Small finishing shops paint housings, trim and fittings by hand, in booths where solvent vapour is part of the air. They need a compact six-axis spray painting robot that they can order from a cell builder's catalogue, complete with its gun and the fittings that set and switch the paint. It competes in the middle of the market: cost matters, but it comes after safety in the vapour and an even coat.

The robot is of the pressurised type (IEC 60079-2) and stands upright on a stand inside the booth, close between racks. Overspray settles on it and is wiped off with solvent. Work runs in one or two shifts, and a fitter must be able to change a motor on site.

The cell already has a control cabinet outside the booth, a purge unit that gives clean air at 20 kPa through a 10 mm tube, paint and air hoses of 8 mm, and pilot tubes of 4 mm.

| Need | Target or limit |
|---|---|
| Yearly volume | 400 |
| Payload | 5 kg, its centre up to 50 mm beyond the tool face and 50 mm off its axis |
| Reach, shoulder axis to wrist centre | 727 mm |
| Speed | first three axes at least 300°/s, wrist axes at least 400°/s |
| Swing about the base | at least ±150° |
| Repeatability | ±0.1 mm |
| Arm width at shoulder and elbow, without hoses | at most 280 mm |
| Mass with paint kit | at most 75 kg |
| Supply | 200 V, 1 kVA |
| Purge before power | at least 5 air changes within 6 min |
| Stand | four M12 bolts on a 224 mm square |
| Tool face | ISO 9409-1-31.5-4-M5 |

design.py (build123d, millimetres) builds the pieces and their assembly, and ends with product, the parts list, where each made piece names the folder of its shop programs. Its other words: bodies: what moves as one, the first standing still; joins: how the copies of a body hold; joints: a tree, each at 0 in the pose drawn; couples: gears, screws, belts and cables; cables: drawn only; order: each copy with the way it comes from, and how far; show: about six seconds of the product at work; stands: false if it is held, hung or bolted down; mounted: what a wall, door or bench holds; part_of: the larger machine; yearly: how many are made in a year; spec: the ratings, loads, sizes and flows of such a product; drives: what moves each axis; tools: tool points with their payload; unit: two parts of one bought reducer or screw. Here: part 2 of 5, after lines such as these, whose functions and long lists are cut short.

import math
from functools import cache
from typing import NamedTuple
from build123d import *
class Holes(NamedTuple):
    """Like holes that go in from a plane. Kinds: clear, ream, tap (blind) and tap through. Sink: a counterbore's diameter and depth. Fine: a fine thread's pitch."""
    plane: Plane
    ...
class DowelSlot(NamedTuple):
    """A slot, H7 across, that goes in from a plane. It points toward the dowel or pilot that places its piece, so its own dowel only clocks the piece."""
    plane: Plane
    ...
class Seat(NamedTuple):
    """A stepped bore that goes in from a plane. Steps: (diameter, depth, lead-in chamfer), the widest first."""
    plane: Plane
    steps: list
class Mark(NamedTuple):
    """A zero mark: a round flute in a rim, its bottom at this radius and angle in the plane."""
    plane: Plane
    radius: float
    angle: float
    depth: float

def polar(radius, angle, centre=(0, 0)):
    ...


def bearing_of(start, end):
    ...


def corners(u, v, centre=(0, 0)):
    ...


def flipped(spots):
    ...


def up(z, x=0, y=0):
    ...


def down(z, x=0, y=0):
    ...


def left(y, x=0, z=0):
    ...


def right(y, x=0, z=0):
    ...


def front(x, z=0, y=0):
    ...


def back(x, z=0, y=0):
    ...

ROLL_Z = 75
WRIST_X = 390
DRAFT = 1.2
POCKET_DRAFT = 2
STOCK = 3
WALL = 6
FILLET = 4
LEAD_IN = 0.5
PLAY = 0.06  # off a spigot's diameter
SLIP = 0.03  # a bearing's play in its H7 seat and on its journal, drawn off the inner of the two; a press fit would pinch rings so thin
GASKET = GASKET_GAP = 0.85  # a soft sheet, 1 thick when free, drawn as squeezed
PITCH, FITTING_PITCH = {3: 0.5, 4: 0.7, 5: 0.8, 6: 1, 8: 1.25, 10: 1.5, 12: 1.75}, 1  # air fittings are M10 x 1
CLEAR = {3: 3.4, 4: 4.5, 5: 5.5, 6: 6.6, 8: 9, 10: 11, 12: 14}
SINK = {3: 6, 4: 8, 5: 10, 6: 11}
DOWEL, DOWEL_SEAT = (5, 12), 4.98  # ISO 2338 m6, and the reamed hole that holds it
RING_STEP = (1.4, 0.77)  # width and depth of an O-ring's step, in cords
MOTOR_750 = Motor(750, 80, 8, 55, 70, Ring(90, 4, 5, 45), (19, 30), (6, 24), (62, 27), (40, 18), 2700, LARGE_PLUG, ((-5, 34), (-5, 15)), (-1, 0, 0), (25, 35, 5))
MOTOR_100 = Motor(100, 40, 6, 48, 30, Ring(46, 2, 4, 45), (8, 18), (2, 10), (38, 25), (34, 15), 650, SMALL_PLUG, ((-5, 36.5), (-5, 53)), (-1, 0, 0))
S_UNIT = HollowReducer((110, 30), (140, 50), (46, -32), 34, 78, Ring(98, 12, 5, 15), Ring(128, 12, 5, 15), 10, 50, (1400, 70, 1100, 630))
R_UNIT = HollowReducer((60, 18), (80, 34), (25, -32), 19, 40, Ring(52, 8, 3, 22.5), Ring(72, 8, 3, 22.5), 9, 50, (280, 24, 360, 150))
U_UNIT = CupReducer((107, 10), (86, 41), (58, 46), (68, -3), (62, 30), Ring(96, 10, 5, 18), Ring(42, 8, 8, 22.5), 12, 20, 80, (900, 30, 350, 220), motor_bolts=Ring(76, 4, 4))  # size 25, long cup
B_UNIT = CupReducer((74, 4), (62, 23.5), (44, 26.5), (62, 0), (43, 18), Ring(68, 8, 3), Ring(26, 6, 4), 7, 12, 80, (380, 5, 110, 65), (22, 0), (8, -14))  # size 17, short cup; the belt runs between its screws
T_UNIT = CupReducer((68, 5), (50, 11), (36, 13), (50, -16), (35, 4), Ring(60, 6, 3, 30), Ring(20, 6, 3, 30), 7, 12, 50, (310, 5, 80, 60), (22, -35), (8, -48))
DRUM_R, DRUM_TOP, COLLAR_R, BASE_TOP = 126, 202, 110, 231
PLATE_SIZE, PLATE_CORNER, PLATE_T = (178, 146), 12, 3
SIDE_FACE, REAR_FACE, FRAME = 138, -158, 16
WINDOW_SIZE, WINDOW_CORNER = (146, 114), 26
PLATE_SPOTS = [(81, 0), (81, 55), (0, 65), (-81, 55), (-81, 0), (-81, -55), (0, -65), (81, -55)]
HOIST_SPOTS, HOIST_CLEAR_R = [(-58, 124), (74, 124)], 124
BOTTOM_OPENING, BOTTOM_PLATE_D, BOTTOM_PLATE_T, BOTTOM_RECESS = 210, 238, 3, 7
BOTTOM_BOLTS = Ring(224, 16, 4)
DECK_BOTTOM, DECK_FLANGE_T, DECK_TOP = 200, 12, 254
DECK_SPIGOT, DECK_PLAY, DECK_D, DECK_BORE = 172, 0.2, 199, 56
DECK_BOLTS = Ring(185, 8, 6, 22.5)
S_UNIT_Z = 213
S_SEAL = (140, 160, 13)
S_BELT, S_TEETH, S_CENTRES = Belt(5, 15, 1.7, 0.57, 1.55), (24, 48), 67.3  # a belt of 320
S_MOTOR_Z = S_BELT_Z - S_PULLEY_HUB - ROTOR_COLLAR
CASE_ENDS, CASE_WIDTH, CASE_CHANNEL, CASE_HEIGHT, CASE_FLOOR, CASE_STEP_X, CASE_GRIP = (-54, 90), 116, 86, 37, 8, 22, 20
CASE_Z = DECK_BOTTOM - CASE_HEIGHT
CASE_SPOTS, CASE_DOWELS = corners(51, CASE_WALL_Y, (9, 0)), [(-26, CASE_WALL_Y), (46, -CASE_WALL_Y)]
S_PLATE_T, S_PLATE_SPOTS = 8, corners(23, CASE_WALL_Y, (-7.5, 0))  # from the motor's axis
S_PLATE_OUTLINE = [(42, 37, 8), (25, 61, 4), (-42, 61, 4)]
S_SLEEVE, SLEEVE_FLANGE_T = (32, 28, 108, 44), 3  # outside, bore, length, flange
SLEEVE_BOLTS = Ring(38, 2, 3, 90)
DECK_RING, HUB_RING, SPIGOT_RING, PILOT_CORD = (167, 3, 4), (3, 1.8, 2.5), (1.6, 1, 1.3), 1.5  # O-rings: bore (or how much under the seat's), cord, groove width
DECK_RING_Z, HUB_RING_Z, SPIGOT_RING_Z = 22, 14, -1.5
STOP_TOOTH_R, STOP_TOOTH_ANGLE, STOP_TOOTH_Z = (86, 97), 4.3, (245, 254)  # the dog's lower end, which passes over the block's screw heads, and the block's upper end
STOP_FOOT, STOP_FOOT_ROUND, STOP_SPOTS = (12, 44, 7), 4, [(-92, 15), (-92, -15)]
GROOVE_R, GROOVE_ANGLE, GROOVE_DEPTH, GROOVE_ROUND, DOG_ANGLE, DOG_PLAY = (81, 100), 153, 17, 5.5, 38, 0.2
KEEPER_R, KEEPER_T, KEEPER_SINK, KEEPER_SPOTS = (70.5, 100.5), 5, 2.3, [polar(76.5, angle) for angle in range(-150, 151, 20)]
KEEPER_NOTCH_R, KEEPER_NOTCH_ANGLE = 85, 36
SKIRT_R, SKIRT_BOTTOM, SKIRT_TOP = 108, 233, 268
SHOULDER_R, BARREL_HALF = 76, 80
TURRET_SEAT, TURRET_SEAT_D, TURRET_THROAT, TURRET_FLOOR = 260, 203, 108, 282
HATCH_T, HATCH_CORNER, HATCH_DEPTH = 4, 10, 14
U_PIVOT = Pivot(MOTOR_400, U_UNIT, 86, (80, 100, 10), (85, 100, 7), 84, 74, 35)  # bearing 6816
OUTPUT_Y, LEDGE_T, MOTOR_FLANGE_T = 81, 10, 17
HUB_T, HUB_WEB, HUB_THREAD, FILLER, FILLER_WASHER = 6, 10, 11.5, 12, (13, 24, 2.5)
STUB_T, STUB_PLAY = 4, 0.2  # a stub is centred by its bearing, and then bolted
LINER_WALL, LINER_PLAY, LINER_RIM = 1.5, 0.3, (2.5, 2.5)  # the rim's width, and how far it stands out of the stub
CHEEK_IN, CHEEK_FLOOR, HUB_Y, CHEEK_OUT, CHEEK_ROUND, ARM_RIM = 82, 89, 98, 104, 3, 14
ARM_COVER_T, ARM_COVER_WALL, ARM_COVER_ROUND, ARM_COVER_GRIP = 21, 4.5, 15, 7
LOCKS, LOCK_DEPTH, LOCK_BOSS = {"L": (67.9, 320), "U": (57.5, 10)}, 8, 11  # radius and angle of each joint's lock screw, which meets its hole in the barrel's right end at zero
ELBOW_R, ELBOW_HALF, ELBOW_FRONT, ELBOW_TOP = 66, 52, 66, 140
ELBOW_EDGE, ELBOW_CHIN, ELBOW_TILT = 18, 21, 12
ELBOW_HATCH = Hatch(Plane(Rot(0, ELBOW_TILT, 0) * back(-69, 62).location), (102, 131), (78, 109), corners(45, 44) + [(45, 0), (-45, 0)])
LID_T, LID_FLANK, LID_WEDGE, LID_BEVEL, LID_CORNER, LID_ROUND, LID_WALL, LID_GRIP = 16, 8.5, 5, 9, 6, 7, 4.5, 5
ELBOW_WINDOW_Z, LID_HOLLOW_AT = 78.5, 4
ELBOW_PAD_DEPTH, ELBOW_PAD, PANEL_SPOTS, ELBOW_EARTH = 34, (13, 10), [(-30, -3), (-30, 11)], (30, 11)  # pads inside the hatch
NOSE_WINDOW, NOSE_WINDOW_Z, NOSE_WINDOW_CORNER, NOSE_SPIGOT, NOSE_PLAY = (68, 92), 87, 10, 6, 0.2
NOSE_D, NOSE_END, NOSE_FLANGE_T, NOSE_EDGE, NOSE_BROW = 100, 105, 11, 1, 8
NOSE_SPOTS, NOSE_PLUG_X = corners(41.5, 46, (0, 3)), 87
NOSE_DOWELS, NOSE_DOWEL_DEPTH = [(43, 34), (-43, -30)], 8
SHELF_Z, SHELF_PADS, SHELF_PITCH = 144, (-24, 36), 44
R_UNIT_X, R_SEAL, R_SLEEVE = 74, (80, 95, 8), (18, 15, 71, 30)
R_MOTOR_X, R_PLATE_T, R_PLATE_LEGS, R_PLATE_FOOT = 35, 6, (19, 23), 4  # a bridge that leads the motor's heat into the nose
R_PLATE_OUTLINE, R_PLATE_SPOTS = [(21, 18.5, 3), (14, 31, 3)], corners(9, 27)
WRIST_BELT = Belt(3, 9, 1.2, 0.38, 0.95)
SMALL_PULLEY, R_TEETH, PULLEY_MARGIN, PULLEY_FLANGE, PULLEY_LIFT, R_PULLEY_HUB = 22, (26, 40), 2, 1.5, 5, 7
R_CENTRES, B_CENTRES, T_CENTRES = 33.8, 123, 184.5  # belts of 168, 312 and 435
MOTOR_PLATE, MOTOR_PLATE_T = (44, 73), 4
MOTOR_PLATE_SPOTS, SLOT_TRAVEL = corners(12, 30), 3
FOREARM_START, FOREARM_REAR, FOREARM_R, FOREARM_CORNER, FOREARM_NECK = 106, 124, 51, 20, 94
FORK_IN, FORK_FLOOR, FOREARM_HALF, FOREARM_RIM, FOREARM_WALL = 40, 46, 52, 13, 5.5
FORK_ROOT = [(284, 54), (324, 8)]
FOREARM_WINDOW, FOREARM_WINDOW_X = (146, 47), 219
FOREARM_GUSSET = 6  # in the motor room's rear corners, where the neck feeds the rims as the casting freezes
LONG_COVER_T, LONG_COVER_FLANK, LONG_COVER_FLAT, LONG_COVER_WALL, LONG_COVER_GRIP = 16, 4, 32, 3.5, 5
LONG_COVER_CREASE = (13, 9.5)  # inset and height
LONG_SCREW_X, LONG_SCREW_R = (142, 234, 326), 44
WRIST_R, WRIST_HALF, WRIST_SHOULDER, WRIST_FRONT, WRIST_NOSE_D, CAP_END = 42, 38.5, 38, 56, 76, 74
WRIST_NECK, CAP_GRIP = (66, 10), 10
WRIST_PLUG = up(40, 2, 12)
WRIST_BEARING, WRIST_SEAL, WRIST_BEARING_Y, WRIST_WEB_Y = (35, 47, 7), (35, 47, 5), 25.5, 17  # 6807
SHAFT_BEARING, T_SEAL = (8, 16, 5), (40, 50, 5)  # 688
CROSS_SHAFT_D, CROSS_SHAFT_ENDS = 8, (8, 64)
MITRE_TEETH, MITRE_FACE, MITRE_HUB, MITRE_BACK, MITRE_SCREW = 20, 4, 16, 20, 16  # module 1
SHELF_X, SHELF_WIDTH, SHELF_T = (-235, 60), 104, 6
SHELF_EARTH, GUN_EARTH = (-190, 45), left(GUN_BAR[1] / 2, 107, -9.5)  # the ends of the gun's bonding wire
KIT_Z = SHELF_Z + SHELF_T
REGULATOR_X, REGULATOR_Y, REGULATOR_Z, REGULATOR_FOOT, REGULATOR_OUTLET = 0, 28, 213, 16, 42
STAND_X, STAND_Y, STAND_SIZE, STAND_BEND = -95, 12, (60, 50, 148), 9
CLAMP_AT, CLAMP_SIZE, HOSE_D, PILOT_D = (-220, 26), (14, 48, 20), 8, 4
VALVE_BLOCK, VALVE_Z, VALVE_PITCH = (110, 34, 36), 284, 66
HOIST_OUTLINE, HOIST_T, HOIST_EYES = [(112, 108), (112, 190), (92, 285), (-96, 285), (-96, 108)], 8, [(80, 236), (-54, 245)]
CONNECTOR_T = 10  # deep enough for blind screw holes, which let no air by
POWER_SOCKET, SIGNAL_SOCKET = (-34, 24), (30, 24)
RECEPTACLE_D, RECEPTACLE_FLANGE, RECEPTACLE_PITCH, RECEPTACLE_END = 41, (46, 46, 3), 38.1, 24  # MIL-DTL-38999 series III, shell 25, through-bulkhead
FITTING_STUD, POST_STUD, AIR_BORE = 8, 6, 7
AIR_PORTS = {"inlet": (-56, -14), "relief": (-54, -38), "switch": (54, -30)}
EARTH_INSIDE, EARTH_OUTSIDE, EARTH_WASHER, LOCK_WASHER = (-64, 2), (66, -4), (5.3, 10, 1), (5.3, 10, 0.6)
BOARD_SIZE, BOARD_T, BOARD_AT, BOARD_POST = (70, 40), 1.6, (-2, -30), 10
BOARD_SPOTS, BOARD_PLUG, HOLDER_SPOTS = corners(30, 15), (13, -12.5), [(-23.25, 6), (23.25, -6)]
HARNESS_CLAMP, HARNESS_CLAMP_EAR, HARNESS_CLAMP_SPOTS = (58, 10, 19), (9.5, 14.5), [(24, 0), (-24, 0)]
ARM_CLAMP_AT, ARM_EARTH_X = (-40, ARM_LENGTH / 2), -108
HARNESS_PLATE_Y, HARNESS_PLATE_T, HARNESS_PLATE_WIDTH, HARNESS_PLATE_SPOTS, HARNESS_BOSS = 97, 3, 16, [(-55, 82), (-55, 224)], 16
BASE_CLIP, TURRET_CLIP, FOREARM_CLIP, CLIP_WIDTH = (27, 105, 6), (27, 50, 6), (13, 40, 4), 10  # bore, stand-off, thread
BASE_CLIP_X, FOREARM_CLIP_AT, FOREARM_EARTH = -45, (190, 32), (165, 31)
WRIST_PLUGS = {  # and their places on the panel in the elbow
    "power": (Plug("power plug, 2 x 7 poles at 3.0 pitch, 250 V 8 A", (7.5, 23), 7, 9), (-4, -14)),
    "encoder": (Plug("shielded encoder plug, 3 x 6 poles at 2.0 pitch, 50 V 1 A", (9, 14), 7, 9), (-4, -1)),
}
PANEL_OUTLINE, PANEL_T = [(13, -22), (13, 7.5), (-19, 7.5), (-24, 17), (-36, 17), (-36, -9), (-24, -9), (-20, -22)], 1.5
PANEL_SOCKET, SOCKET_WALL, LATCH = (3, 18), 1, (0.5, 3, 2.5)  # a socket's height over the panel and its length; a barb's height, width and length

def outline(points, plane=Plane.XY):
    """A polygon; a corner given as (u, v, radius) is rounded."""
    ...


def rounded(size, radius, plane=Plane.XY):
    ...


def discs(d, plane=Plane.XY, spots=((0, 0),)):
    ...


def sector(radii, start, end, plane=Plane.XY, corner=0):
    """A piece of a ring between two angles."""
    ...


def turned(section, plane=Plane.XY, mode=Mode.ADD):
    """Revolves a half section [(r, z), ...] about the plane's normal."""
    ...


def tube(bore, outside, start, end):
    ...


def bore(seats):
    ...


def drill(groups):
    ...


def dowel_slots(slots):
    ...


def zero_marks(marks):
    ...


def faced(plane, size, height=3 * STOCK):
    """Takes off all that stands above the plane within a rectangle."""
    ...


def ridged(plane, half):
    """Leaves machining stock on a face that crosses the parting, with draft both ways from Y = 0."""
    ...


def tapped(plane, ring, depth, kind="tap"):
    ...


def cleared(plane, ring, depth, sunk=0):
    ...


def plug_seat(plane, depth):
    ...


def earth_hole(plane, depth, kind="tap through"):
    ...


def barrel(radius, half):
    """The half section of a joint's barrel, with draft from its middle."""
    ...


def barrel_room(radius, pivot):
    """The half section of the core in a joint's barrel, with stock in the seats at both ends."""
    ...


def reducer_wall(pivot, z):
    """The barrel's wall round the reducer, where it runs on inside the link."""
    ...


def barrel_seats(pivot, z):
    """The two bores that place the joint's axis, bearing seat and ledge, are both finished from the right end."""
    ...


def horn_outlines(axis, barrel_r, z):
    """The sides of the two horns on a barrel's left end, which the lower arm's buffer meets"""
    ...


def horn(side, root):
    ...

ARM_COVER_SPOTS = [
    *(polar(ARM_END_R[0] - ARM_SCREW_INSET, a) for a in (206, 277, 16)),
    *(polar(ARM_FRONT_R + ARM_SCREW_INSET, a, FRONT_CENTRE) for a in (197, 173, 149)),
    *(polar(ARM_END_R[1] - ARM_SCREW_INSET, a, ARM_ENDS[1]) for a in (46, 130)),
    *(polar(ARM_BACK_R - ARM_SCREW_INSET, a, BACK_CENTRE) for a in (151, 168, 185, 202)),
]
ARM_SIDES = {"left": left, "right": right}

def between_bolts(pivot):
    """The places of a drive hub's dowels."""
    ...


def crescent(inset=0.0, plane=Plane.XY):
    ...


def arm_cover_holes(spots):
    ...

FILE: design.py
@cache
def arm_cover_casting():
    with BuildPart() as hollow:
        extrude(crescent(ARM_RIM + 1, up(-STOCK)), STOCK + ARM_COVER_T - ARM_COVER_WALL, taper=POCKET_DRAFT)
        fillet(hollow.edges().group_by(Axis.Z)[-1], 2 * FILLET)
    with BuildPart() as cover:
        extrude(crescent(-0.3, up(-STOCK)), STOCK + ARM_COVER_T, taper=4)
        fillet(cover.edges().group_by(Axis.Z)[-1], ARM_COVER_ROUND)
    return cover.part, hollow.part


@cache
def make_right_arm_cover():
    skin, hollow = arm_cover_casting()
    with BuildPart() as cover:
        add(skin)
        add(hollow, mode=Mode.SUBTRACT)
        split(bisect_by=Plane.XY)
        drill(arm_cover_holes(ARM_COVER_SPOTS))
    return cover.part


def make_left_arm_cover():
    with BuildPart() as cover:
        mirror(make_right_arm_cover(), Plane.XZ)
    return cover.part


# Elbow housing: a sand casting parted at Y = 0

ELBOW_PADS = ELBOW_HATCH.plane.offset(-ELBOW_PAD_DEPTH)
ELBOW_SEATS = barrel_seats(U_PIVOT, 0) | {f"pad {k + 1}": plug_seat(Plane(ELBOW_PADS.location * Pos(*spot)), STOCK + 1) for k, spot in enumerate([*PANEL_SPOTS, ELBOW_EARTH])}
SHELF_SPOTS = [(x, side * SHELF_PITCH / 2) for x in SHELF_PADS for side in (1, -1)]
ELBOW_HOLES = {
    "U reducer": tapped(left(U_PIVOT.unit_y), U_UNIT.bolts, LEDGE_T, "tap through"),
    "nose": Holes(front(ELBOW_FRONT, ROLL_Z), NOSE_SPOTS, 5, 11.5, "tap"),
    "nose dowels": Holes(front(ELBOW_FRONT, ROLL_Z), NOSE_DOWELS, DOWEL_SEAT, NOSE_DOWEL_DEPTH, "ream"),
    "hatch": Holes(ELBOW_HATCH.plane, ELBOW_HATCH.spots, 4, 7.5, "tap"),
    "shelf": Holes(up(SHELF_Z), SHELF_SPOTS, 5, 7.5, "tap"),
    "lock": Holes(right(BARREL_HALF), [polar(*LOCKS["U"])], CLEAR[6], LOCK_DEPTH),
    "earth": earth_hole(Plane(ELBOW_PADS.location * Pos(*ELBOW_EARTH)), ELBOW_PAD[1]),
    "panel": Holes(ELBOW_PADS, PANEL_SPOTS, 4, ELBOW_PAD[1], "tap through"),
}
ELBOW_MARKS = [Mark(right(BARREL_HALF), ELBOW_R - 3, 90, 7)]
ELBOW_HORNS = horn_outlines("U", ELBOW_R, 0)


def elbow_back(z, depth):
    """The place at this height that lies so deep inside the hatch's face."""
    at, normal = ELBOW_HATCH.plane.offset(-depth).origin, ELBOW_HATCH.plane.z_dir
    return at.X + (at.Z - z) * normal.Z / normal.X, z


def elbow_box(inset, nose, depth):
    sill = ELBOW_HATCH.plane.from_local_coords((0, -ELBOW_HATCH.size[1] / 2)).Z - 1
    with BuildPart() as box:
        side = [(-45, -8), (30, -8), (30, ELBOW_CHIN + inset), (nose, ELBOW_CHIN + inset), (nose, ELBOW_TOP - inset), elbow_back(ELBOW_TOP - inset, depth), elbow_back(sill, depth)]
        extrude(outline(side, Plane.XZ), ELBOW_HALF - inset, taper=DRAFT)
        fillet(box.edges().group_by(Axis.Y)[0].sort_by(Axis.Z)[-1], ELBOW_EDGE - inset)
        mirror(about=Plane.XZ)
    return box.part


def nose_window(inset=0.0, plane=Plane.XY):
    return rounded([size - 2 * inset for size in NOSE_WINDOW], NOSE_WINDOW_CORNER - inset, plane)


def elbow_window(x):
    return rounded(ELBOW_HATCH.window, HATCH_CORNER, back(x, ELBOW_WINDOW_Z))


@cache
def elbow_skin():
    with BuildPart() as skin:
        add(elbow_box(0, ELBOW_FRONT + STOCK + 1, -STOCK - 1))
        turned(barrel(ELBOW_R, BARREL_HALF + STOCK), left(0))
        fillet(skin.edges(Select.NEW), FILLET)
        for side in ELBOW_HORNS:
            add(horn(side, ELBOW_HALF - 1))
        for x in SHELF_PADS:
            extrude(rounded((24, 20), 4, right(0, x, SHELF_Z + STOCK - 9)), SHELF_PITCH / 2 + 10, both=True, taper=DRAFT)
    return skin.part


@cache
def elbow_room():
    d, height = ELBOW_PAD
    with BuildPart() as room:
        add(elbow_box(WALL, ELBOW_FRONT - FRAME, 2 * WALL))
        extrude(elbow_window(0), ELBOW_R + 2 * STOCK)
        add(reducer_wall(U_PIVOT, 0), mode=Mode.SUBTRACT)
        turned(barrel_room(ELBOW_R - WALL - 1, U_PIVOT), left(0))
        extrude(nose_window(STOCK, front(ELBOW_FRONT + STOCK + 1, NOSE_WINDOW_Z)), -FRAME - 10)
        for u, v in [*PANEL_SPOTS, ELBOW_EARTH]:
            extrude(rounded((2 * d + 4, d + 3), 6, Plane(ELBOW_PADS.location * Pos(u + math.copysign(7, u), v, -2))), 2 - height, mode=Mode.SUBTRACT)
            extrude(discs(d, ELBOW_PADS.offset(STOCK), [(u, v)]), -height, mode=Mode.SUBTRACT)
    return room.part


def make_elbow_housing():
    window = front(ELBOW_FRONT, NOSE_WINDOW_Z)
    with BuildPart() as housing:
        add(elbow_skin())
        add(elbow_room(), mode=Mode.SUBTRACT)
        for side in (left, right):
            faced(side(BARREL_HALF), (3 * ELBOW_R, 3 * ELBOW_R))
        faced(front(ELBOW_FRONT, ROLL_Z + 5), (130, 130))
        extrude(nose_window(0, window), -FRAME - STOCK, mode=Mode.SUBTRACT)
        extrude(nose_window(-LEAD_IN, window), -LEAD_IN, taper=45, mode=Mode.SUBTRACT)
        faced(up(SHELF_Z), (160, 160))
        faced(ELBOW_HATCH.plane, (160, 160))
        bore(ELBOW_SEATS)
        drill(ELBOW_HOLES)
        zero_marks(ELBOW_MARKS)
    return housing.part


LID_TOP = LID_T + 6
LID_HOLES = {"screws": Holes(up(LID_TOP), ELBOW_HATCH.spots, CLEAR[4], LID_TOP, sink=(SINK[4], LID_TOP - LID_GRIP))}


def lid_level(height):
    """The lid is thicker at the top, where it covers the R motor's encoder."""
    return up(height).rotated((LID_WEDGE, 0, 0))


def lid_outline(inset=0.0, plane=Plane.XY, brow=0.0):
    wide, high = (size / 2 - inset for size in ELBOW_HATCH.size)
    half = [(wide, -high, LID_CORNER), (wide, high - brow, ELBOW_EDGE - inset / 2)]
    return outline(half + [(-u, v, r) for u, v, r in half[::-1]], plane)


def lid_hollow(inset=0.0, plane=Plane.XY):
    return rounded((ELBOW_HATCH.window[0] - inset, ELBOW_HATCH.window[1] + 2 - 2 * inset), HATCH_CORNER, Plane(plane.location * Pos(0, LID_HOLLOW_AT)))


@cache
def lid_casting():
    with BuildPart() as hollow:
        loft([lid_hollow(0, up(-STOCK)), lid_hollow(6, lid_level(LID_T - LID_WALL))], ruled=True)
        fillet(hollow.faces().sort_by(Axis.Z)[-1].edges(), FILLET)
    with BuildPart() as lid:
        loft([lid_outline(-0.2, up(-STOCK)), lid_outline(0.5, lid_level(LID_FLANK), 4), lid_outline(LID_BEVEL, lid_level(LID_T), 5)], ruled=True)
        fillet(lid.edges().filter_by(lambda e: e.bounding_box().min.Z > 0).filter_by(lid_level(0)), LID_ROUND)
    return lid.part, hollow.part


def make_elbow_hatch():
    skin, hollow = lid_casting()
    with BuildPart() as lid:
        add(skin)
        add(hollow, mode=Mode.SUBTRACT)
        split(bisect_by=Plane.XY)
        drill(LID_HOLES)
    return lid.part


# Forearm: a sand casting parted at Y = 0

B_MOTOR_X, T_MOTOR_X = WRIST_X - B_CENTRES, WRIST_X - T_CENTRES
R_OUTPUT_X, FOREARM_INSIDE = R_UNIT_X + R_UNIT.flange[1], FOREARM_START + 10
LONG_COVER_SPOTS = [*((x, -LONG_SCREW_R) for x in LONG_SCREW_X), *(polar(LONG_SCREW_R, a, (WRIST_X, 0)) for a in (-45, 0, 45)), *((x, LONG_SCREW_R) for x in LONG_SCREW_X[::-1])]
FOREARM_SEATS = {
    "R reducer pilot": Seat(back(FOREARM_START), [(R_UNIT.flange[0], R_OUTPUT_X - FOREARM_START, LEAD_IN), (R_SLEEVE[3], R_OUTPUT_X + SLEEVE_FLANGE_T - FOREARM_START, LEAD_IN),
                                                  (R_SLEEVE[0], FOREARM_INSIDE + 2 - FOREARM_START, 0)]),
    **{f"{name} wrist seat": Seat(side(FORK_FLOOR, WRIST_X), [(B_UNIT.bearing[0], FORK_FLOOR - FORK_IN + 1, LEAD_IN)]) for name, side in ARM_SIDES.items()},
}
FOREARM_HOLES = {
    "R reducer": tapped(back(R_OUTPUT_X), R_UNIT.output_bolts, 10),
    **{f"{name} cover": Holes(side(FOREARM_HALF), LONG_COVER_SPOTS, 4, 7.5, "tap") for name, side in ARM_SIDES.items()},
    **{f"{name} wrist": tapped(side(FORK_FLOOR, WRIST_X), B_UNIT.bolts, FORK_FLOOR - FORK_IN, "tap through") for name, side in ARM_SIDES.items()},
    "B motor plate": Holes(left(FORK_FLOOR, B_MOTOR_X), MOTOR_PLATE_SPOTS, 4, FORK_FLOOR - FORK_IN, "tap through"),
    "T motor plate": Holes(right(FORK_FLOOR, T_MOTOR_X), MOTOR_PLATE_SPOTS, 4, FORK_FLOOR - FORK_IN, "tap through"),
    "clip": Holes(left(FORK_FLOOR, *FOREARM_CLIP_AT), [(0, 0)], FOREARM_CLIP[2], FORK_FLOOR - FORK_IN, "tap through"),
    "earth": earth_hole(left(FORK_FLOOR, *FOREARM_EARTH), FORK_FLOOR - FORK_IN),
}
FOREARM_MARKS = [Mark(back(FOREARM_START), FOREARM_NECK / 2 - 1.5, 90, 6), Mark(right(FOREARM_HALF, WRIST_X), FOREARM_R - 1.5, 90, FOREARM_HALF - FORK_IN + 0.5)]


def forearm_side(inset=0.0, plane=Plane.XY, rear_inset=None, corner=None):
    radius, rear = FOREARM_R - inset, FOREARM_REAR + (inset if rear_inset is None else rear_inset)
    with BuildSketch(plane) as sketch:
        with BuildLine():
            Polyline((WRIST_X, radius), (rear, radius), (rear, -radius), (WRIST_X, -radius))
            ThreePointArc((WRIST_X, -radius), (WRIST_X + radius, 0), (WRIST_X, radius))
        make_face()
        fillet(sketch.vertices().group_by(Axis.X)[0], corner or max(FOREARM_CORNER - inset, 10))
    return sketch.sketch


def fork_gap(beyond=1):
    (outer_x, outer_z), (inner_x, inner_z) = FORK_ROOT
    half = [(WRIST_X + FOREARM_R + 2 + beyond, outer_z + beyond), (outer_x, outer_z + beyond), (outer_x, outer_z), (inner_x, inner_z, 12)]
    with BuildPart() as gap:
        extrude(outline(half + [(p[0], -p[1], *p[2:]) for p in half[::-1]], Plane.XZ), FORK_IN, both=True)
    return gap.part


@cache
def forearm_skin():
    with BuildPart() as skin:
        extrude(forearm_side(-1, Plane.XZ), FOREARM_HALF + STOCK, both=True, taper=DRAFT)
        extrude(discs(FOREARM_NECK, front(FOREARM_START - 2 * STOCK)), 46)
        fillet(skin.edges(Select.NEW), WALL)
        ridged(back(FOREARM_START), FOREARM_NECK / 2 + 1)
    return skin.part


@cache
def forearm_room():
    high, (outer_x, outer_z), (inner_x, inner_z) = FOREARM_R - FOREARM_WALL, *FORK_ROOT
    rear = FOREARM_REAR + WALL
    half = [(inner_x - WALL, inner_z - 3), (outer_x, high), (rear, high, FOREARM_CORNER - WALL)]
    gusset = [(rear, FORK_IN), (rear, FORK_IN - FOREARM_GUSSET), (rear + FOREARM_GUSSET, FORK_IN)]
    with BuildPart() as room:
        extrude(outline(half + [(p[0], -p[1], *p[2:]) for p in half[::-1]], Plane.XZ), FORK_IN, both=True)
        fillet(room.edges().filter_by(Plane.XZ), FILLET - 1)
        for corner in (gusset, flipped(gusset)):
            extrude(outline(corner), high, both=True, mode=Mode.SUBTRACT)
        extrude(discs(56, front(FOREARM_INSIDE)), 20)
        extrude(rounded(FOREARM_WINDOW, 6, right(0, FOREARM_WINDOW_X)), FOREARM_HALF + STOCK, both=True)
    return room.part


def make_forearm():
    with BuildPart() as forearm:
        add(forearm_skin())
        add(forearm_room(), mode=Mode.SUBTRACT)
        add(fork_gap(), mode=Mode.SUBTRACT)
        faced(back(FOREARM_START), (120, 120))
        for side in (left, right):
            faced(side(FOREARM_HALF, WRIST_X), (2 * WRIST_X, 120))
            extrude(forearm_side(FOREARM_RIM, side(FORK_FLOOR)), FOREARM_HALF - FORK_FLOOR, mode=Mode.SUBTRACT)
        bore(FOREARM_SEATS)
        drill(FOREARM_HOLES)
        zero_marks(FOREARM_MARKS)
    return forearm.part


LONG_COVER_HOLES = {"screws": Holes(up(LONG_COVER_T), LONG_COVER_SPOTS, CLEAR[4], LONG_COVER_T, sink=(SINK[4], LONG_COVER_T - LONG_COVER_GRIP))}


@cache
def forearm_cover_casting():
    with BuildPart() as hollow:
        loft([forearm_side(FOREARM_RIM - 1, up(-STOCK)), forearm_side(FOREARM_R - LONG_COVER_FLAT + 2, up(LONG_COVER_T - LONG_COVER_WALL), FOREARM_RIM + 1)], ruled=True)
        fillet(hollow.edges().group_by(Axis.Z)[-1], FILLET)
    with BuildPart() as cover:
        loft([forearm_side(-0.2, up(-STOCK)), forearm_side(0.3, up(LONG_COVER_FLANK)), forearm_side(LONG_COVER_CREASE[0], up(LONG_COVER_CREASE[1]), 4.5, 16),
              forearm_side(FOREARM_R - LONG_COVER_FLAT, up(LONG_COVER_T), 8, 14)], ruled=True)
        fillet(cover.edges().filter_by(Plane.XY).filter_by(lambda e: e.center().Z > 0), 3)
    return cover.part, hollow.part


def make_forearm_cover():
    skin, hollow = forearm_cover_casting()
    with BuildPart() as cover:
        add(skin)
        add(hollow, mode=Mode.SUBTRACT)
        split(bisect_by=Plane.XY)
        drill(LONG_COVER_HOLES)
    return cover.part


# Plates and gaskets

def plate(shape, thickness, *cutouts):
    with BuildPart() as part:
        extrude(shape, thickness)
        for cutout in cutouts:
            extrude(cutout, thickness, mode=Mode.SUBTRACT)
    return part.part


def screw_holes(screw, spots):
    return discs(CLEAR[screw], spots=spots)


def slots(screw, spots, angle=0, plane=Plane.XY):
    with BuildSketch(plane) as sketch:
        with Locations(*spots):
            SlotCenterToCenter(SLOT_TRAVEL, CLEAR[screw], rotation=angle)
    return sketch.sketch


def make_side_plate():
    return plate(rounded(PLATE_SIZE, PLATE_CORNER), PLATE_T, screw_holes(5, PLATE_SPOTS))


RECEPTACLE_SPOTS = [spot for centre in (POWER_SOCKET, SIGNAL_SOCKET) for spot in corners(RECEPTACLE_PITCH / 2, RECEPTACLE_PITCH / 2, centre)]
CONNECTOR_PLATE_HOLES = {
    "base": Holes(up(CONNECTOR_T), PLATE_SPOTS, CLEAR[5], CONNECTOR_T, sink=(SINK[5], CONNECTOR_T - 4)),
    "receptacles": Holes(up(CONNECTOR_T), RECEPTACLE_SPOTS, 3, 5.5, "tap"),
    "air ports": Holes(up(CONNECTOR_T), list(AIR_PORTS.values()), 10, CONNECTOR_T, "tap through", fine=FITTING_PITCH),
    "outer earth": earth_hole(up(CONNECTOR_T, *EARTH_OUTSIDE), 6.5, "tap"),
    "inner earth": earth_hole(down(0, *EARTH_INSIDE), 6.5, "tap"),
    "board posts": Holes(down(0, *BOARD_AT), BOARD_SPOTS, 3, POST_STUD + 1, "tap"),
}


def connector_plate_blank():
    return plate(rounded(PLATE_SIZE, PLATE_CORNER), CONNECTOR_T, discs(RECEPTACLE_D + 1, spots=(POWER_SOCKET, SIGNAL_SOCKET)))


def make_connector_plate():
    with BuildPart() as part:
        add(connector_plate_blank())
        drill(CONNECTOR_PLATE_HOLES)
    return part.part


def make_receptacle_gasket():
    return plate(rounded(RECEPTACLE_FLANGE[:2], 4), GASKET, discs(RECEPTACLE_D + 1), screw_holes(3, corners(RECEPTACLE_PITCH / 2, RECEPTACLE_PITCH / 2)))


def make_plate_gasket():
    return plate(rounded(PLATE_SIZE, PLATE_CORNER), GASKET, screw_holes(5, PLATE_SPOTS), rounded(WINDOW_SIZE, WINDOW_CORNER))


def make_bottom_plate():
    return plate(discs(BOTTOM_PLATE_D), BOTTOM_PLATE_T, screw_holes(BOTTOM_BOLTS.screw, BOTTOM_BOLTS.spots))


def make_bottom_gasket():
    return plate(discs(BOTTOM_PLATE_D), GASKET, screw_holes(BOTTOM_BOLTS.screw, BOTTOM_BOLTS.spots), discs(BOTTOM_OPENING))


def make_hatch(hatch):
    return plate(rounded(hatch.size, 7), HATCH_T, screw_holes(4, hatch.spots))


def make_hatch_gasket(hatch):
    return plate(rounded(hatch.size, 7), GASKET, screw_holes(4, hatch.spots), rounded(hatch.window, HATCH_CORNER))


def make_elbow_hatch_gasket():
    return plate(lid_outline(), GASKET, screw_holes(4, ELBOW_HATCH.spots), lid_hollow())


def make_arm_gasket():
    return plate(crescent(0.5), GASKET, screw_holes(5, ARM_COVER_SPOTS), crescent(ARM_RIM))


def make_forearm_gasket():
    return plate(forearm_side(0.5), GASKET, screw_holes(4, LONG_COVER_SPOTS), forearm_side(FOREARM_RIM))


MOTOR_PLATE_HOLES = {"motor": tapped(up(MOTOR_PLATE_T), MOTOR_100.bolts, MOTOR_PLATE_T, "tap through")}


def wrist_motor_plate_blank():
    return plate(rounded(MOTOR_PLATE[::-1], 4), MOTOR_PLATE_T, discs(MOTOR_100.pilot + 0.5), slots(4, [spot[::-1] for spot in MOTOR_PLATE_SPOTS], 90))


def make_wrist_motor_plate():
    with BuildPart() as part:
        add(wrist_motor_plate_blank())
        drill(MOTOR_PLATE_HOLES)
    return part.part


HARNESS_PLATE_HOLES = {
    "clamp": Holes(up(HARNESS_PLATE_T, *ARM_CLAMP_AT), HARNESS_CLAMP_SPOTS, 4, HARNESS_PLATE_T, "tap through"),
    "earth": earth_hole(up(HARNESS_PLATE_T, ARM_EARTH_X, ARM_CLAMP_AT[1]), HARNESS_PLATE_T),
}

def harness_plate_blank():
    """A cross that spans the mouth of the lower arm's bridge."""
    half, (x, z) = HARNESS_PLATE_WIDTH / 2, ARM_CLAMP_AT
    with BuildSketch() as shape:
        for (x0, z0), (x1, z1) in (HARNESS_PLATE_SPOTS, [(ARM_EARTH_X, z), (x + HARNESS_CLAMP_SPOTS[0][0], z)]):
            add(outline([(x0 - half, z0 - half), (x1 + half, z0 - half), (x1 + half, z1 + half), (x0 - half, z1 + half)]))
        fillet(shape.vertices(), FILLET)
    return plate(shape.sketch, HARNESS_PLATE_T, screw_holes(5, HARNESS_PLATE_SPOTS))


def make_harness_plate():
    with BuildPart() as part:
        add(harness_plate_blank())
        drill(HARNESS_PLATE_HOLES)
    return part.part


def make_socket_panel():
    windows = [rounded([size + 2 * SOCKET_WALL + 0.2 for size in plug.size[::-1]], 0.3, up(0, *spot)) for plug, spot in WRIST_PLUGS.values()]
    return plate(outline([(*corner, 2) for corner in PANEL_OUTLINE]), PANEL_T, screw_holes(4, PANEL_SPOTS), *windows)


R_PLATE_HEIGHT = ELBOW_FRONT - NOSE_SPIGOT - R_MOTOR_X
R_PLATE_SEATS = {"motor pilot": Seat(down(0), [(MOTOR_100.pilot, R_PLATE_T + 0.5, LEAD_IN)])}
R_PLATE_HOLES = {"motor": Holes(down(0), flipped(MOTOR_100.bolts.spots), MOTOR_100.bolts.screw, R_PLATE_T, "tap through")}


def roll_plate_outline():
    half = R_PLATE_OUTLINE + [(-x, y, r) for x, y, r in R_PLATE_OUTLINE[::-1]]
    return outline(half + [(-x, -y, r) for x, y, r in half])


def make_roll_motor_plate():
    inside, outside = R_PLATE_LEGS
    with BuildPart() as part:
        extrude(roll_plate_outline(), R_PLATE_HEIGHT)
        faced(up(R_PLATE_T), (4 * inside, 2 * inside), R_PLATE_HEIGHT)
        for side in (1, -1):
            faced(down(R_PLATE_HEIGHT - R_PLATE_FOOT, 0, 2 * side * outside), (4 * outside, 2 * outside), R_PLATE_HEIGHT)
        extrude(slots(4, R_PLATE_SPOTS, plane=up(R_PLATE_HEIGHT)), -R_PLATE_FOOT, mode=Mode.SUBTRACT)
        bore(R_PLATE_SEATS)
        drill(R_PLATE_HOLES)
    return part.part


S_PLATE_HOLES = {"motor": tapped(up(S_PLATE_T), MOTOR_750.bolts, S_PLATE_T, "tap through")}


def turret_motor_plate_blank():
    return plate(outline(S_PLATE_OUTLINE + [(x, -y, r) for x, y, r in S_PLATE_OUTLINE[::-1]]), S_PLATE_T, discs(MOTOR_750.pilot + 0.5), slots(6, S_PLATE_SPOTS))


def make_turret_motor_plate():
    with BuildPart() as part:
        add(turret_motor_plate_blank())
        drill(S_PLATE_HOLES)
    return part.part


def make_hoisting_plate():
    with BuildSketch() as shape:
        add(outline(HOIST_OUTLINE))
        Circle(HOIST_CLEAR_R, mode=Mode.SUBTRACT)
        fillet(shape.vertices(), 10)
    return plate(shape.sketch, HOIST_T, screw_holes(8, HOIST_SPOTS), discs(24, spots=HOIST_EYES))


STAND_SPOTS = [(-18, -34), (18, -34)]
REGULATOR_SPOTS = [(0, REGULATOR_FOOT), (0, -REGULATOR_FOOT)]
CLAMP_SPOTS = [(0, side * (CLAMP_SIZE[1] / 2 - 5)) for side in (1, -1)]
SHELF_HOLES = {
    "valve stand": Holes(up(SHELF_T, STAND_X, STAND_Y), STAND_SPOTS, 5, SHELF_T, "tap through"),
    "regulator": Holes(up(SHELF_T, REGULATOR_X + REGULATOR_FOOT + 2, REGULATOR_Y), REGULATOR_SPOTS, 4, SHELF_T, "tap through"),
    "hose clamp": Holes(up(SHELF_T, *CLAMP_AT), CLAMP_SPOTS, 4, SHELF_T, "tap through"),
    "earth": earth_hole(up(SHELF_T, *SHELF_EARTH), SHELF_T),
}


def shelf_blank():
    return plate(rounded((SHELF_X[1] - SHELF_X[0], SHELF_WIDTH), 5, up(0, sum(SHELF_X) / 2)), SHELF_T, screw_holes(5, SHELF_SPOTS))


def make_shelf():
    with BuildPart() as shelf:
        add(shelf_blank())
        drill(SHELF_HOLES)
    return shelf.part


VALVE_BLOCK_SPOTS = [(-16, 0), (16, 0)]
STAND_HOLES = {"valve block": Holes(left(0, 0, VALVE_Z - KIT_Z), VALVE_BLOCK_SPOTS, 5, SHELF_T, "tap through")}


def make_valve_stand():
    width, foot, height = STAND_SIZE
    with BuildPart() as stand:
        extrude(outline([(-foot, 0), (0, 0, STAND_BEND + SHELF_T), (0, height), (-SHELF_T, height), (-SHELF_T, SHELF_T, STAND_BEND), (-foot, SHELF_T)], Plane.YZ), width / 2, both=True)
        extrude(screw_holes(5, STAND_SPOTS), SHELF_T, mode=Mode.SUBTRACT)
        drill(STAND_HOLES)
    return stand.part


# Pieces of the S drive and its stop. A turned piece's half section runs from the bore's lower end outward, up and back

def ring_groove(ring, z, outside):
    return tube(ring[0], outside + 2, z - ring[2] / 2, z + ring[2] / 2)


DECK_SEAT, DECK_FLOOR, DECK_HEIGHT = BASE_TOP - DECK_BOTTOM, S_UNIT_Z - DECK_BOTTOM, DECK_TOP - DECK_BOTTOM
DECK_SECTION = [
    (DECK_BORE / 2, 0), ((DECK_SPIGOT - DECK_PLAY) / 2, 0, 1), ((DECK_SPIGOT - DECK_PLAY) / 2, DECK_SEAT), (DECK_D / 2, DECK_SEAT, LEAD_IN),
    (DECK_D / 2, DECK_SEAT + DECK_FLANGE_T, LEAD_IN), (S_SEAL[1] / 2 + 4, DECK_SEAT + DECK_FLANGE_T), (S_SEAL[1] / 2 + 4, DECK_HEIGHT, LEAD_IN),
    (S_SEAL[1] / 2, DECK_HEIGHT, 1), (S_SEAL[1] / 2, DECK_HEIGHT - S_SEAL[2]), (S_SEAL[1] / 2 - 3, DECK_HEIGHT - S_SEAL[2]),
    (S_SEAL[1] / 2 - 3, DECK_FLOOR + 3), (S_UNIT.body[0] / 2, DECK_FLOOR + 3, LEAD_IN), (S_UNIT.body[0] / 2, DECK_FLOOR), (DECK_BORE / 2, DECK_FLOOR, LEAD_IN),
]
DECK_HOLES = {
    "base": cleared(up(DECK_SEAT + DECK_FLANGE_T), DECK_BOLTS, DECK_FLANGE_T, DECK_BOLTS.screw),
    "reducer": cleared(down(0), S_UNIT.bolts, DECK_FLOOR, 6),
    "belt case": Holes(down(0), CASE_SPOTS, 6, 11.5, "tap"),
    "dowels": Holes(down(0), flipped(CASE_DOWELS), DOWEL_SEAT, 7, "ream"),
}
STOP_NOTCH, STOP_NOTCH_X = (2 * STOP_FOOT[0], STOP_FOOT[1]), -STOP_TOOTH_R[0] - STOP_FOOT[0]  # it keys the stop block


def make_deck():
    with BuildPart() as deck:
        turned(DECK_SECTION)
        turned(ring_groove(DECK_RING, DECK_RING_Z, DECK_SPIGOT), mode=Mode.SUBTRACT)
        extrude(rounded(STOP_NOTCH, STOP_FOOT_ROUND - 0.5, up(DECK_SEAT - 0.5, STOP_NOTCH_X)), DECK_FLANGE_T + 1, mode=Mode.SUBTRACT)
        drill(DECK_HOLES)
    return deck.part


STOP_BLOCK_HEIGHT = STOP_TOOTH_Z[1] - BASE_TOP
STOP_BLOCK_HOLES = {"base": Holes(up(STOP_FOOT[2]), STOP_SPOTS, CLEAR[6], STOP_FOOT[2])}
DOG_R, DOG_HEIGHT = (GROOVE_R[0] + DOG_PLAY, GROOVE_R[1] - DOG_PLAY), GROOVE_DEPTH - DOG_PLAY


def stop_tooth(side, plane=Plane.XY):
    """A tooth with radial flanks, on +X or -X."""
    inner, outer = STOP_TOOTH_R
    half = [(side * x, x * math.tan(math.radians(STOP_TOOTH_ANGLE))) for x in (inner, outer - 0.5)]
    return outline(half + flipped(half[::-1]), plane)


def stop_foot():
    return rounded((STOP_FOOT[0], STOP_FOOT[1] - 2 * PLAY), STOP_FOOT_ROUND, up(0, -STOP_TOOTH_R[0] - STOP_FOOT[0] / 2))


def make_stop_block():
    with BuildPart() as block:
        extrude(stop_foot(), STOP_FOOT[2])
        extrude(stop_tooth(-1), STOP_BLOCK_HEIGHT)
        drill(STOP_BLOCK_HOLES)
    return block.part


def make_stop_dog():
    with BuildPart() as dog:
        extrude(sector(DOG_R, -DOG_ANGLE, DOG_ANGLE), DOG_HEIGHT)
        extrude(stop_tooth(1), STOP_TOOTH_Z[0] - TURRET_SEAT)
    return dog.part


KEEPER_HOLES = {"turret": Holes(up(KEEPER_T), KEEPER_SPOTS, CLEAR[4], KEEPER_T, sink=(SINK[4], KEEPER_SINK))}


def stop_keeper_blank():
    notch = sector((KEEPER_NOTCH_R, SKIRT_R), -KEEPER_NOTCH_ANGLE, KEEPER_NOTCH_ANGLE, corner=3)
    return plate(sector(KEEPER_R, -GROOVE_ANGLE - 5, GROOVE_ANGLE + 5, corner=3), KEEPER_T, notch)


def make_stop_keeper():
    with BuildPart() as keeper:
        add(stop_keeper_blank())
        drill(KEEPER_HOLES)
    return keeper.part


CASE_STEP = S_MOTOR_Z + S_PLATE_T - CASE_Z
CASE_SEATS = {"sleeve seat": Seat(down(0), [(S_SLEEVE[0], CASE_FLOOR + 1, LEAD_IN)])}
CASE_HOLES = {
    "deck": Holes(down(0), CASE_SPOTS, CLEAR[6], CASE_HEIGHT, sink=(SINK[6], CASE_HEIGHT - CASE_GRIP)),
    "motor plate": Holes(down(CASE_STEP, S_CENTRES), S_PLATE_SPOTS, 6, 13.5, "tap"),
    "sleeve": tapped(down(0), SLEEVE_BOLTS, CASE_FLOOR, "tap through"),
    "clip": Holes(down(0, BASE_CLIP_X), [(0, 0)], BASE_CLIP[2], CASE_FLOOR, "tap through"),
    "dowel": Holes(up(CASE_HEIGHT), CASE_DOWELS[:1], 5, 6, "ream"),
}
CASE_SLOTS = [DowelSlot(up(CASE_HEIGHT), CASE_DOWELS[1], CASE_DOWELS[0], CASE_HOLES["dowel"].depth)]


def belt_case_outline():
    return rounded((CASE_ENDS[1] - CASE_ENDS[0], CASE_WIDTH), 8, up(0, sum(CASE_ENDS) / 2))


def make_belt_case():
    with BuildPart() as case:
        extrude(belt_case_outline(), CASE_HEIGHT)
        faced(up(CASE_FLOOR), (2 * CASE_WIDTH, CASE_CHANNEL), CASE_HEIGHT)
        faced(down(CASE_STEP, CASE_STEP_X + CASE_WIDTH), (2 * CASE_WIDTH, 2 * CASE_WIDTH), CASE_STEP)
        extrude(outline(corners(CASE_STEP_X / 2, S_SLEEVE[1] / 2, (CASE_STEP_X / 2, 0))), CASE_FLOOR, mode=Mode.SUBTRACT)  # the slot by which it comes off the harness
        bore(CASE_SEATS)
        drill(CASE_HOLES)
        dowel_slots(CASE_SLOTS)
    return case.part


def sleeve_section(sleeve):
    """A tube that keeps the leads off a reducer's hollow shaft, on a flange that starts at z = 0."""
    outside, inside, length, flange = (sleeve[0] - 0.3) / 2, sleeve[1] / 2, sleeve[2], (sleeve[3] - 0.3) / 2
    return [(inside, 0, LEAD_IN), (flange, 0), (flange, SLEEVE_FLANGE_T), (outside, SLEEVE_FLANGE_T), (outside, length, 0.3), (inside, length, LEAD_IN)]


S_SLEEVE_SECTION, R_SLEEVE_SECTION = sleeve_section(S_SLEEVE), sleeve_section(R_SLEEVE)
S_SLEEVE_HOLES = {"belt case": cleared(down(0), SLEEVE_BOLTS, SLEEVE_FLANGE_T)}


def make_turret_sleeve():
    with BuildPart() as sleeve:
        turned(S_SLEEVE_SECTION)
        drill(S_SLEEVE_HOLES)
    return sleeve.part


def make_roll_sleeve():
    with BuildPart() as sleeve:
        turned(R_SLEEVE_SECTION)
    return sleeve.part


# Turned pieces of shoulder and elbow. Motor flange, shaft seal and drive hub close the reducer's oil room, with an O-ring at each pilot.

def ring_step(d):
    """The radius and depth of the step that holds an O-ring round a pilot."""
    return d / 2 + RING_STEP[0] * PILOT_CORD, round(RING_STEP[1] * PILOT_CORD, 2)


def groove_ring(seat, ring):
    return round(seat - ring[0], 1), *ring[1:]


def motor_flange_section(pivot):
    pilot, (step, depth), recess, rim = pivot.motor.pilot / 2, ring_step(pivot.motor.pilot), pivot.unit.spigot[0] / 2, (pivot.ledge - SLIP) / 2
    floor = MOTOR_FLANGE_T + pivot.unit.spigot[1] - 0.2
    return [(step, 0), (rim, 0, LEAD_IN), (rim, MOTOR_FLANGE_T, LEAD_IN), (recess, MOTOR_FLANGE_T, LEAD_IN), (recess, floor), (pilot, floor), (pilot, depth), (step, depth)]


def motor_flange_holes(pivot):
    return {"motor": tapped(down(0), pivot.motor.bolts, 17.5 - pivot.motor.flange), "reducer": cleared(down(0), pivot.unit.motor_bolts, MOTOR_FLANGE_T)}


def make_motor_flange(pivot):
    with BuildPart() as flange:
        turned(motor_flange_section(pivot))
        drill(motor_flange_holes(pivot))
    return flange.part


HUB_FACE = HUB_Y + HUB_T
HUB_LENGTH = HUB_FACE - OUTPUT_Y


def hub_section(pivot):
    rim, plug, pilot = pivot.hub_d / 2, (pivot.plug - PLAY) / 2, (pivot.unit.pilot - PLAY) / 2
    return [(0, 0), (rim, 0, LEAD_IN), (rim, HUB_T, LEAD_IN), (plug, HUB_T), (plug, HUB_LENGTH, 1), (pilot, HUB_LENGTH), (pilot, HUB_LENGTH + 4, LEAD_IN), (0, HUB_LENGTH + 4)]


def hub_seats(pivot):
    return {"recess": Seat(down(0), [(pivot.plug - 12, HUB_LENGTH - HUB_WEB, LEAD_IN)])}


def hub_holes(pivot):
    web = down(HUB_LENGTH - HUB_WEB)
    return {"cheek": cleared(down(0), pivot.hub_bolts, HUB_T),
            "reducer": cleared(web, pivot.unit.output_bolts, HUB_WEB), "filler": Holes(web, [(0, 0)], FILLER, HUB_WEB + 4, "tap through")}


def hub_slots(pivot):
    """Both are radial: the plug centres the hub, and the screws' friction carries the torque."""
    return [DowelSlot(down(0), spot, (0, 0), HUB_T + 1) for spot in between_bolts(pivot)]


def make_drive_hub(pivot):
    with BuildPart() as hub:
        turned(hub_section(pivot))
        turned(ring_groove(groove_ring(pivot.plug, HUB_RING), HUB_RING_Z, pivot.plug), mode=Mode.SUBTRACT)
        bore(hub_seats(pivot))
        drill(hub_holes(pivot))
        dowel_slots(hub_slots(pivot))
    return hub.part


STUB_FACE = HUB_Y + STUB_T


def stub_section(pivot):
    """The seal runs on the plug, which is wider than the journal: so motor and journal both pass its lip freely."""
    rim, plug, journal, length = pivot.stub_d / 2, (pivot.seal[0] - STUB_PLAY) / 2, (pivot.bearing[0] - SLIP) / 2, STUB_FACE - pivot.bearing_y
    step, recess = length - pivot.bearing[2] - 0.5, liner_flange(pivot) + LINER_PLAY / 2
    return [(recess, 0), (rim, 0, LEAD_IN), (rim, STUB_T, LEAD_IN), (plug, STUB_T), (plug, step, 1.5), (journal, step), (journal, length, 1),
            (pivot.bore / 2, length, LEAD_IN), (pivot.bore / 2, LINER_WALL, LEAD_IN), (recess, LINER_WALL)]


def stub_holes(pivot):
    return {"cheek": cleared(down(0), pivot.stub_bolts, STUB_T), "jacking": tapped(down(0), pivot.stub_bolts._replace(count=2, start=0), STUB_T, "tap through")}


def make_hollow_stub(pivot):
    with BuildPart() as stub:
        turned(stub_section(pivot))
        turned(ring_groove(groove_ring(pivot.seal[0], HUB_RING), HUB_RING_Z, pivot.seal[0]), mode=Mode.SUBTRACT)
        drill(stub_holes(pivot))
    return stub.part


def liner_flange(pivot):
    """Its radius: it reaches under the heads of the stub's screws."""
    return (pivot.stub_bolts.pcd - CLEAR[pivot.stub_bolts.screw]) / 2 - 0.75


def liner_section(pivot):
    """A smooth bush in the stub, whose rim keeps the harness off the screws' heads."""
    inside, outside, length, (wide, proud) = pivot.bore / 2 - LINER_WALL, (pivot.bore - LINER_PLAY) / 2, STUB_FACE - pivot.bearing_y, LINER_RIM
    rim, flange = pivot.bore / 2 + wide, liner_flange(pivot)
    return [(inside, -proud, 2), (rim, -proud, 1), (rim, 0.1), (flange, 0.1), (flange, LINER_WALL), (outside, LINER_WALL), (outside, length, 0.3), (inside, length, 0.7)]


def make_liner(pivot):
    with BuildPart() as liner:
        turned(liner_section(pivot))
    return liner.part


# Elbow nose: carries the R drive. Z runs along the roll axis from the face on the elbow housing, which takes flange sealant.
# Its spigot enters the housing's milled window ahead of the dowels, and bears the forearm's weight.

NOSE_LENGTH, NOSE_FLOOR, NOSE_TOP = NOSE_END - ELBOW_FRONT, R_UNIT_X - ELBOW_FRONT, ELBOW_TOP - ROLL_Z - 0.5
NOSE_PLUG = back(1 - NOSE_D / 2, NOSE_PLUG_X - ELBOW_FRONT)
NOSE_SEATS = {"reducer seat": Seat(up(NOSE_LENGTH), [(R_SEAL[1], R_SEAL[2] + 1, LEAD_IN), (R_UNIT.flange[0] + 6, NOSE_LENGTH - NOSE_FLOOR - 5, 0),
                                                     (R_UNIT.body[0], NOSE_LENGTH - NOSE_FLOOR, LEAD_IN), (R_UNIT.cam, NOSE_LENGTH + 1, 0)]),
              "pulley room": Seat(down(-NOSE_SPIGOT), [(R_UNIT.body[0], NOSE_SPIGOT, 0)]), "plug seat": plug_seat(NOSE_PLUG, 1)}
NOSE_HOLES = {
    "drain plug": Holes(NOSE_PLUG, [(0, 0)], 6, 6.5, "tap through"),
    "housing": Holes(down(0), flipped(NOSE_SPOTS), CLEAR[5], NOSE_FLANGE_T),
    "dowel": Holes(down(0), flipped(NOSE_DOWELS[:1]), 5, 6, "ream"),
    "reducer": cleared(down(0), R_UNIT.bolts, NOSE_FLOOR),
    "motor plate": Holes(down(-NOSE_SPIGOT, 0, R_CENTRES), [spot[::-1] for spot in R_PLATE_SPOTS], 4, 7.5, "tap"),
}
NOSE_SLOTS = [DowelSlot(down(0), *flipped(NOSE_DOWELS[::-1]), NOSE_HOLES["dowel"].depth)]
NOSE_MARKS = [Mark(up(NOSE_LENGTH), NOSE_D / 2 - 0.8, 90, 6)]


def nose_flange():
    half, chin = ELBOW_HALF, ELBOW_CHIN - ROLL_Z + 1
    return outline([(half, NOSE_TOP, ELBOW_EDGE), (-half, NOSE_TOP, ELBOW_EDGE), (-half, chin, 10), (half, chin, 10)])


def make_elbow_nose():
    with BuildPart() as nose:
        extrude(nose_window(NOSE_PLAY / 2, down(0, 0, NOSE_WINDOW_Z - ROLL_Z)), NOSE_SPIGOT)
        chamfer(nose.edges().group_by(Axis.Z)[0], LEAD_IN)
        extrude(nose_flange(), NOSE_FLANGE_T)
        side = [(-NOSE_TOP, -NOSE_LENGTH), (NOSE_TOP, -NOSE_LENGTH), (NOSE_TOP, NOSE_FLANGE_T, NOSE_BROW), (-NOSE_TOP, NOSE_FLANGE_T)]
        extrude(outline(side, Plane.YZ), NOSE_D, both=True, mode=Mode.INTERSECT)
        turned([(0, 0), (NOSE_D / 2, 0), (NOSE_D / 2, NOSE_LENGTH, NOSE_EDGE), (0, NOSE_LENGTH)])
        bore(NOSE_SEATS)
        drill(NOSE_HOLES)
        dowel_slots(NOSE_SLOTS)
        zero_marks(NOSE_MARKS)
    return nose.part


# Wrist

B_UNIT_Y = FORK_FLOOR + B_UNIT.flange[1]
B_OUTPUT_Y = B_UNIT_Y - B_UNIT.output[1]
WRIST_SEATS = {
    "B reducer seat": Seat(left(WRIST_HALF), [(B_UNIT.bearing[0] + 2, WRIST_HALF - B_OUTPUT_Y - 2, LEAD_IN), (B_UNIT.output[0], WRIST_HALF - B_OUTPUT_Y, LEAD_IN)]),
    "bearing seat": Seat(right(WRIST_HALF), [(WRIST_BEARING[1], WRIST_HALF - WRIST_BEARING_Y, LEAD_IN), (WRIST_BEARING[1] - 4, WRIST_HALF + WRIST_WEB_Y, 0)]),
    "T reducer seat": Seat(front(WRIST_FRONT), [(T_UNIT.spigot[0], 0.5 - T_UNIT.spigot[1], LEAD_IN), (T_UNIT.snout[0] + 4, WRIST_FRONT - 15, 0)]),
    "plug seat": plug_seat(WRIST_PLUG, 3),
}
WRIST_HOLES = {
    "B reducer": cleared(left(B_OUTPUT_Y), B_UNIT.output_bolts, B_OUTPUT_Y - WRIST_WEB_Y),
    "T reducer": tapped(front(WRIST_FRONT), T_UNIT.bolts, 7),
    "grease plug": Holes(WRIST_PLUG, [(0, 0)], 6, 20, "tap through"),
}
WRIST_MARKS = [Mark(right(WRIST_HALF), WRIST_R - 1, 90, 6)]


def wrist_side(plane=Plane.XY):
    corner = (WRIST_SHOULDER, WRIST_HALF)
    tangent = polar(WRIST_R, bearing_of((0, 0), corner) + math.degrees(math.acos(WRIST_R / math.hypot(*corner))))
    with BuildSketch(plane) as sketch:
        with BuildLine():
            Polyline(tangent, corner, *flipped([corner, tangent]))
            ThreePointArc(tangent, (-WRIST_R, 0), *flipped([tangent]))
        make_face()
    return sketch.sketch


def make_wrist_body():
    with BuildPart() as wrist:
        extrude(wrist_side(Plane.XZ), WRIST_HALF, both=True)
        extrude(discs(WRIST_NECK[0], front(WRIST_SHOULDER)), WRIST_NECK[1])
        extrude(discs(WRIST_NOSE_D, front(WRIST_FRONT)), WRIST_SHOULDER + WRIST_NECK[1] - WRIST_FRONT)
        bore(WRIST_SEATS)
        drill(WRIST_HOLES)
        zero_marks(WRIST_MARKS)
    return wrist.part


CAP_LENGTH = CAP_END - WRIST_FRONT
CAP_SECTION = [
    (T_UNIT.flange[0] / 2, 0.2, LEAD_IN), (WRIST_NOSE_D / 2, 0.2, LEAD_IN), (WRIST_NOSE_D / 2, CAP_LENGTH, 7), (T_SEAL[1] / 2, CAP_LENGTH, LEAD_IN),
    (T_SEAL[1] / 2, CAP_LENGTH - T_SEAL[2]), (T_SEAL[1] / 2 - 2, CAP_LENGTH - T_SEAL[2]), (T_SEAL[1] / 2 - 2, T_UNIT.bearing[1] + 0.5),
    (T_UNIT.bearing[0] / 2 + 0.5, T_UNIT.bearing[1] + 0.5), (T_UNIT.bearing[0] / 2 + 0.5, T_UNIT.flange[1]), (T_UNIT.flange[0] / 2, T_UNIT.flange[1]),
]
CAP_HOLES = {"wrist": cleared(up(CAP_LENGTH), T_UNIT.bolts, CAP_LENGTH - T_UNIT.flange[1], CAP_LENGTH - CAP_GRIP)}
CAP_MARKS = [Mark(up(CAP_LENGTH), T_SEAL[1] / 2 + 2, 180, 1)]


def make_wrist_cap():
    with BuildPart() as cap:
        turned(CAP_SECTION)
        drill(CAP_HOLES)
        zero_marks(CAP_MARKS)
    return cap.part


WRIST_STUB_LENGTH = B_UNIT_Y - WRIST_BEARING_Y
SHAFT_SEAT_R, WRIST_JOURNAL_R = SHAFT_BEARING[1] / 2, (WRIST_BEARING[0] - SLIP) / 2
WRIST_STUB_SECTION = [
    (SHAFT_SEAT_R, 0, 0.3), (B_UNIT.flange[0] / 2, 0, LEAD_IN), (B_UNIT.flange[0] / 2, B_UNIT.flange[1], LEAD_IN), ((B_UNIT.bearing[0] - STUB_PLAY) / 2, B_UNIT.flange[1]),
    ((B_UNIT.bearing[0] - STUB_PLAY) / 2, B_UNIT_Y - FORK_IN, LEAD_IN), (WRIST_JOURNAL_R, B_UNIT_Y - FORK_IN), (WRIST_JOURNAL_R, WRIST_STUB_LENGTH, 1),
    (SHAFT_SEAT_R, WRIST_STUB_LENGTH, 0.3), (SHAFT_SEAT_R, WRIST_STUB_LENGTH - SHAFT_BEARING[2]), (SHAFT_BEARING[1] / 2 - 1, WRIST_STUB_LENGTH - SHAFT_BEARING[2]),
    (SHAFT_BEARING[1] / 2 - 1, SHAFT_BEARING[2]), (SHAFT_SEAT_R, SHAFT_BEARING[2]),
]
WRIST_STUB_HOLES = {"fork": cleared(down(0), B_UNIT.bolts, B_UNIT.flange[1]), "jacking": tapped(down(0), B_UNIT.bolts._replace(count=2, start=67.5), B_UNIT.flange[1], "tap through")}


def make_wrist_stub():
    with BuildPart() as stub:
        turned(WRIST_STUB_SECTION)
        drill(WRIST_STUB_HOLES)
    return stub.part


def key_top(d, width):
    return d / 2 + 0.4 * width


def parallel_key(d, size, z, mode=Mode.ADD):
    """A DIN 6885 A key toward +X on a shaft along Z, or its seat."""
    with BuildSketch(front(key_top(d, size[0]), z)) as sketch:
        SlotOverall(size[1], size[0], rotation=90)
    extrude(sketch.sketch, -size[0], mode=mode)


def keyway(d, width, start, end):
    """The way for that key in a hub."""
    top = key_top(d, width) + 0.2
    extrude(outline(corners(top / 2, width / 2, (top / 2, 0)), up(start)), end - start, mode=Mode.SUBTRACT)


def pulley_width(belt):
    return belt.width + 2 * PULLEY_MARGIN


SHAFT_JOURNAL_R = (CROSS_SHAFT_D - SLIP) / 2
CROSS_SHAFT_SECTION = [
    (0, CROSS_SHAFT_ENDS[0]), (SHAFT_JOURNAL_R, CROSS_SHAFT_ENDS[0], 0.4), (SHAFT_JOURNAL_R, WRIST_BEARING_Y + SHAFT_BEARING[2]), (CROSS_SHAFT_D / 2 + 1, WRIST_BEARING_Y + SHAFT_BEARING[2]),
    (CROSS_SHAFT_D / 2 + 1, B_UNIT_Y - SHAFT_BEARING[2]), (SHAFT_JOURNAL_R, B_UNIT_Y - SHAFT_BEARING[2]), (SHAFT_JOURNAL_R, CROSS_SHAFT_ENDS[1], 0.4), (0, CROSS_SHAFT_ENDS[1]),
]
SHAFT_SPACERS = {"Gear spacer": (MITRE_BACK, WRIST_BEARING_Y), "Pulley spacer": (B_UNIT_Y, FORK_FLOOR + PULLEY_LIFT)}
CROSS_SHAFT_KEYS = [MITRE_SCREW - 1, FORK_FLOOR + PULLEY_LIFT + pulley_width(WRIST_BELT) / 2]


def make_spacer(start, end):
    with BuildPart() as spacer:
        turned(tube(CROSS_SHAFT_D + 0.1, CROSS_SHAFT_D + 2, 0, end - start))
    return spacer.part
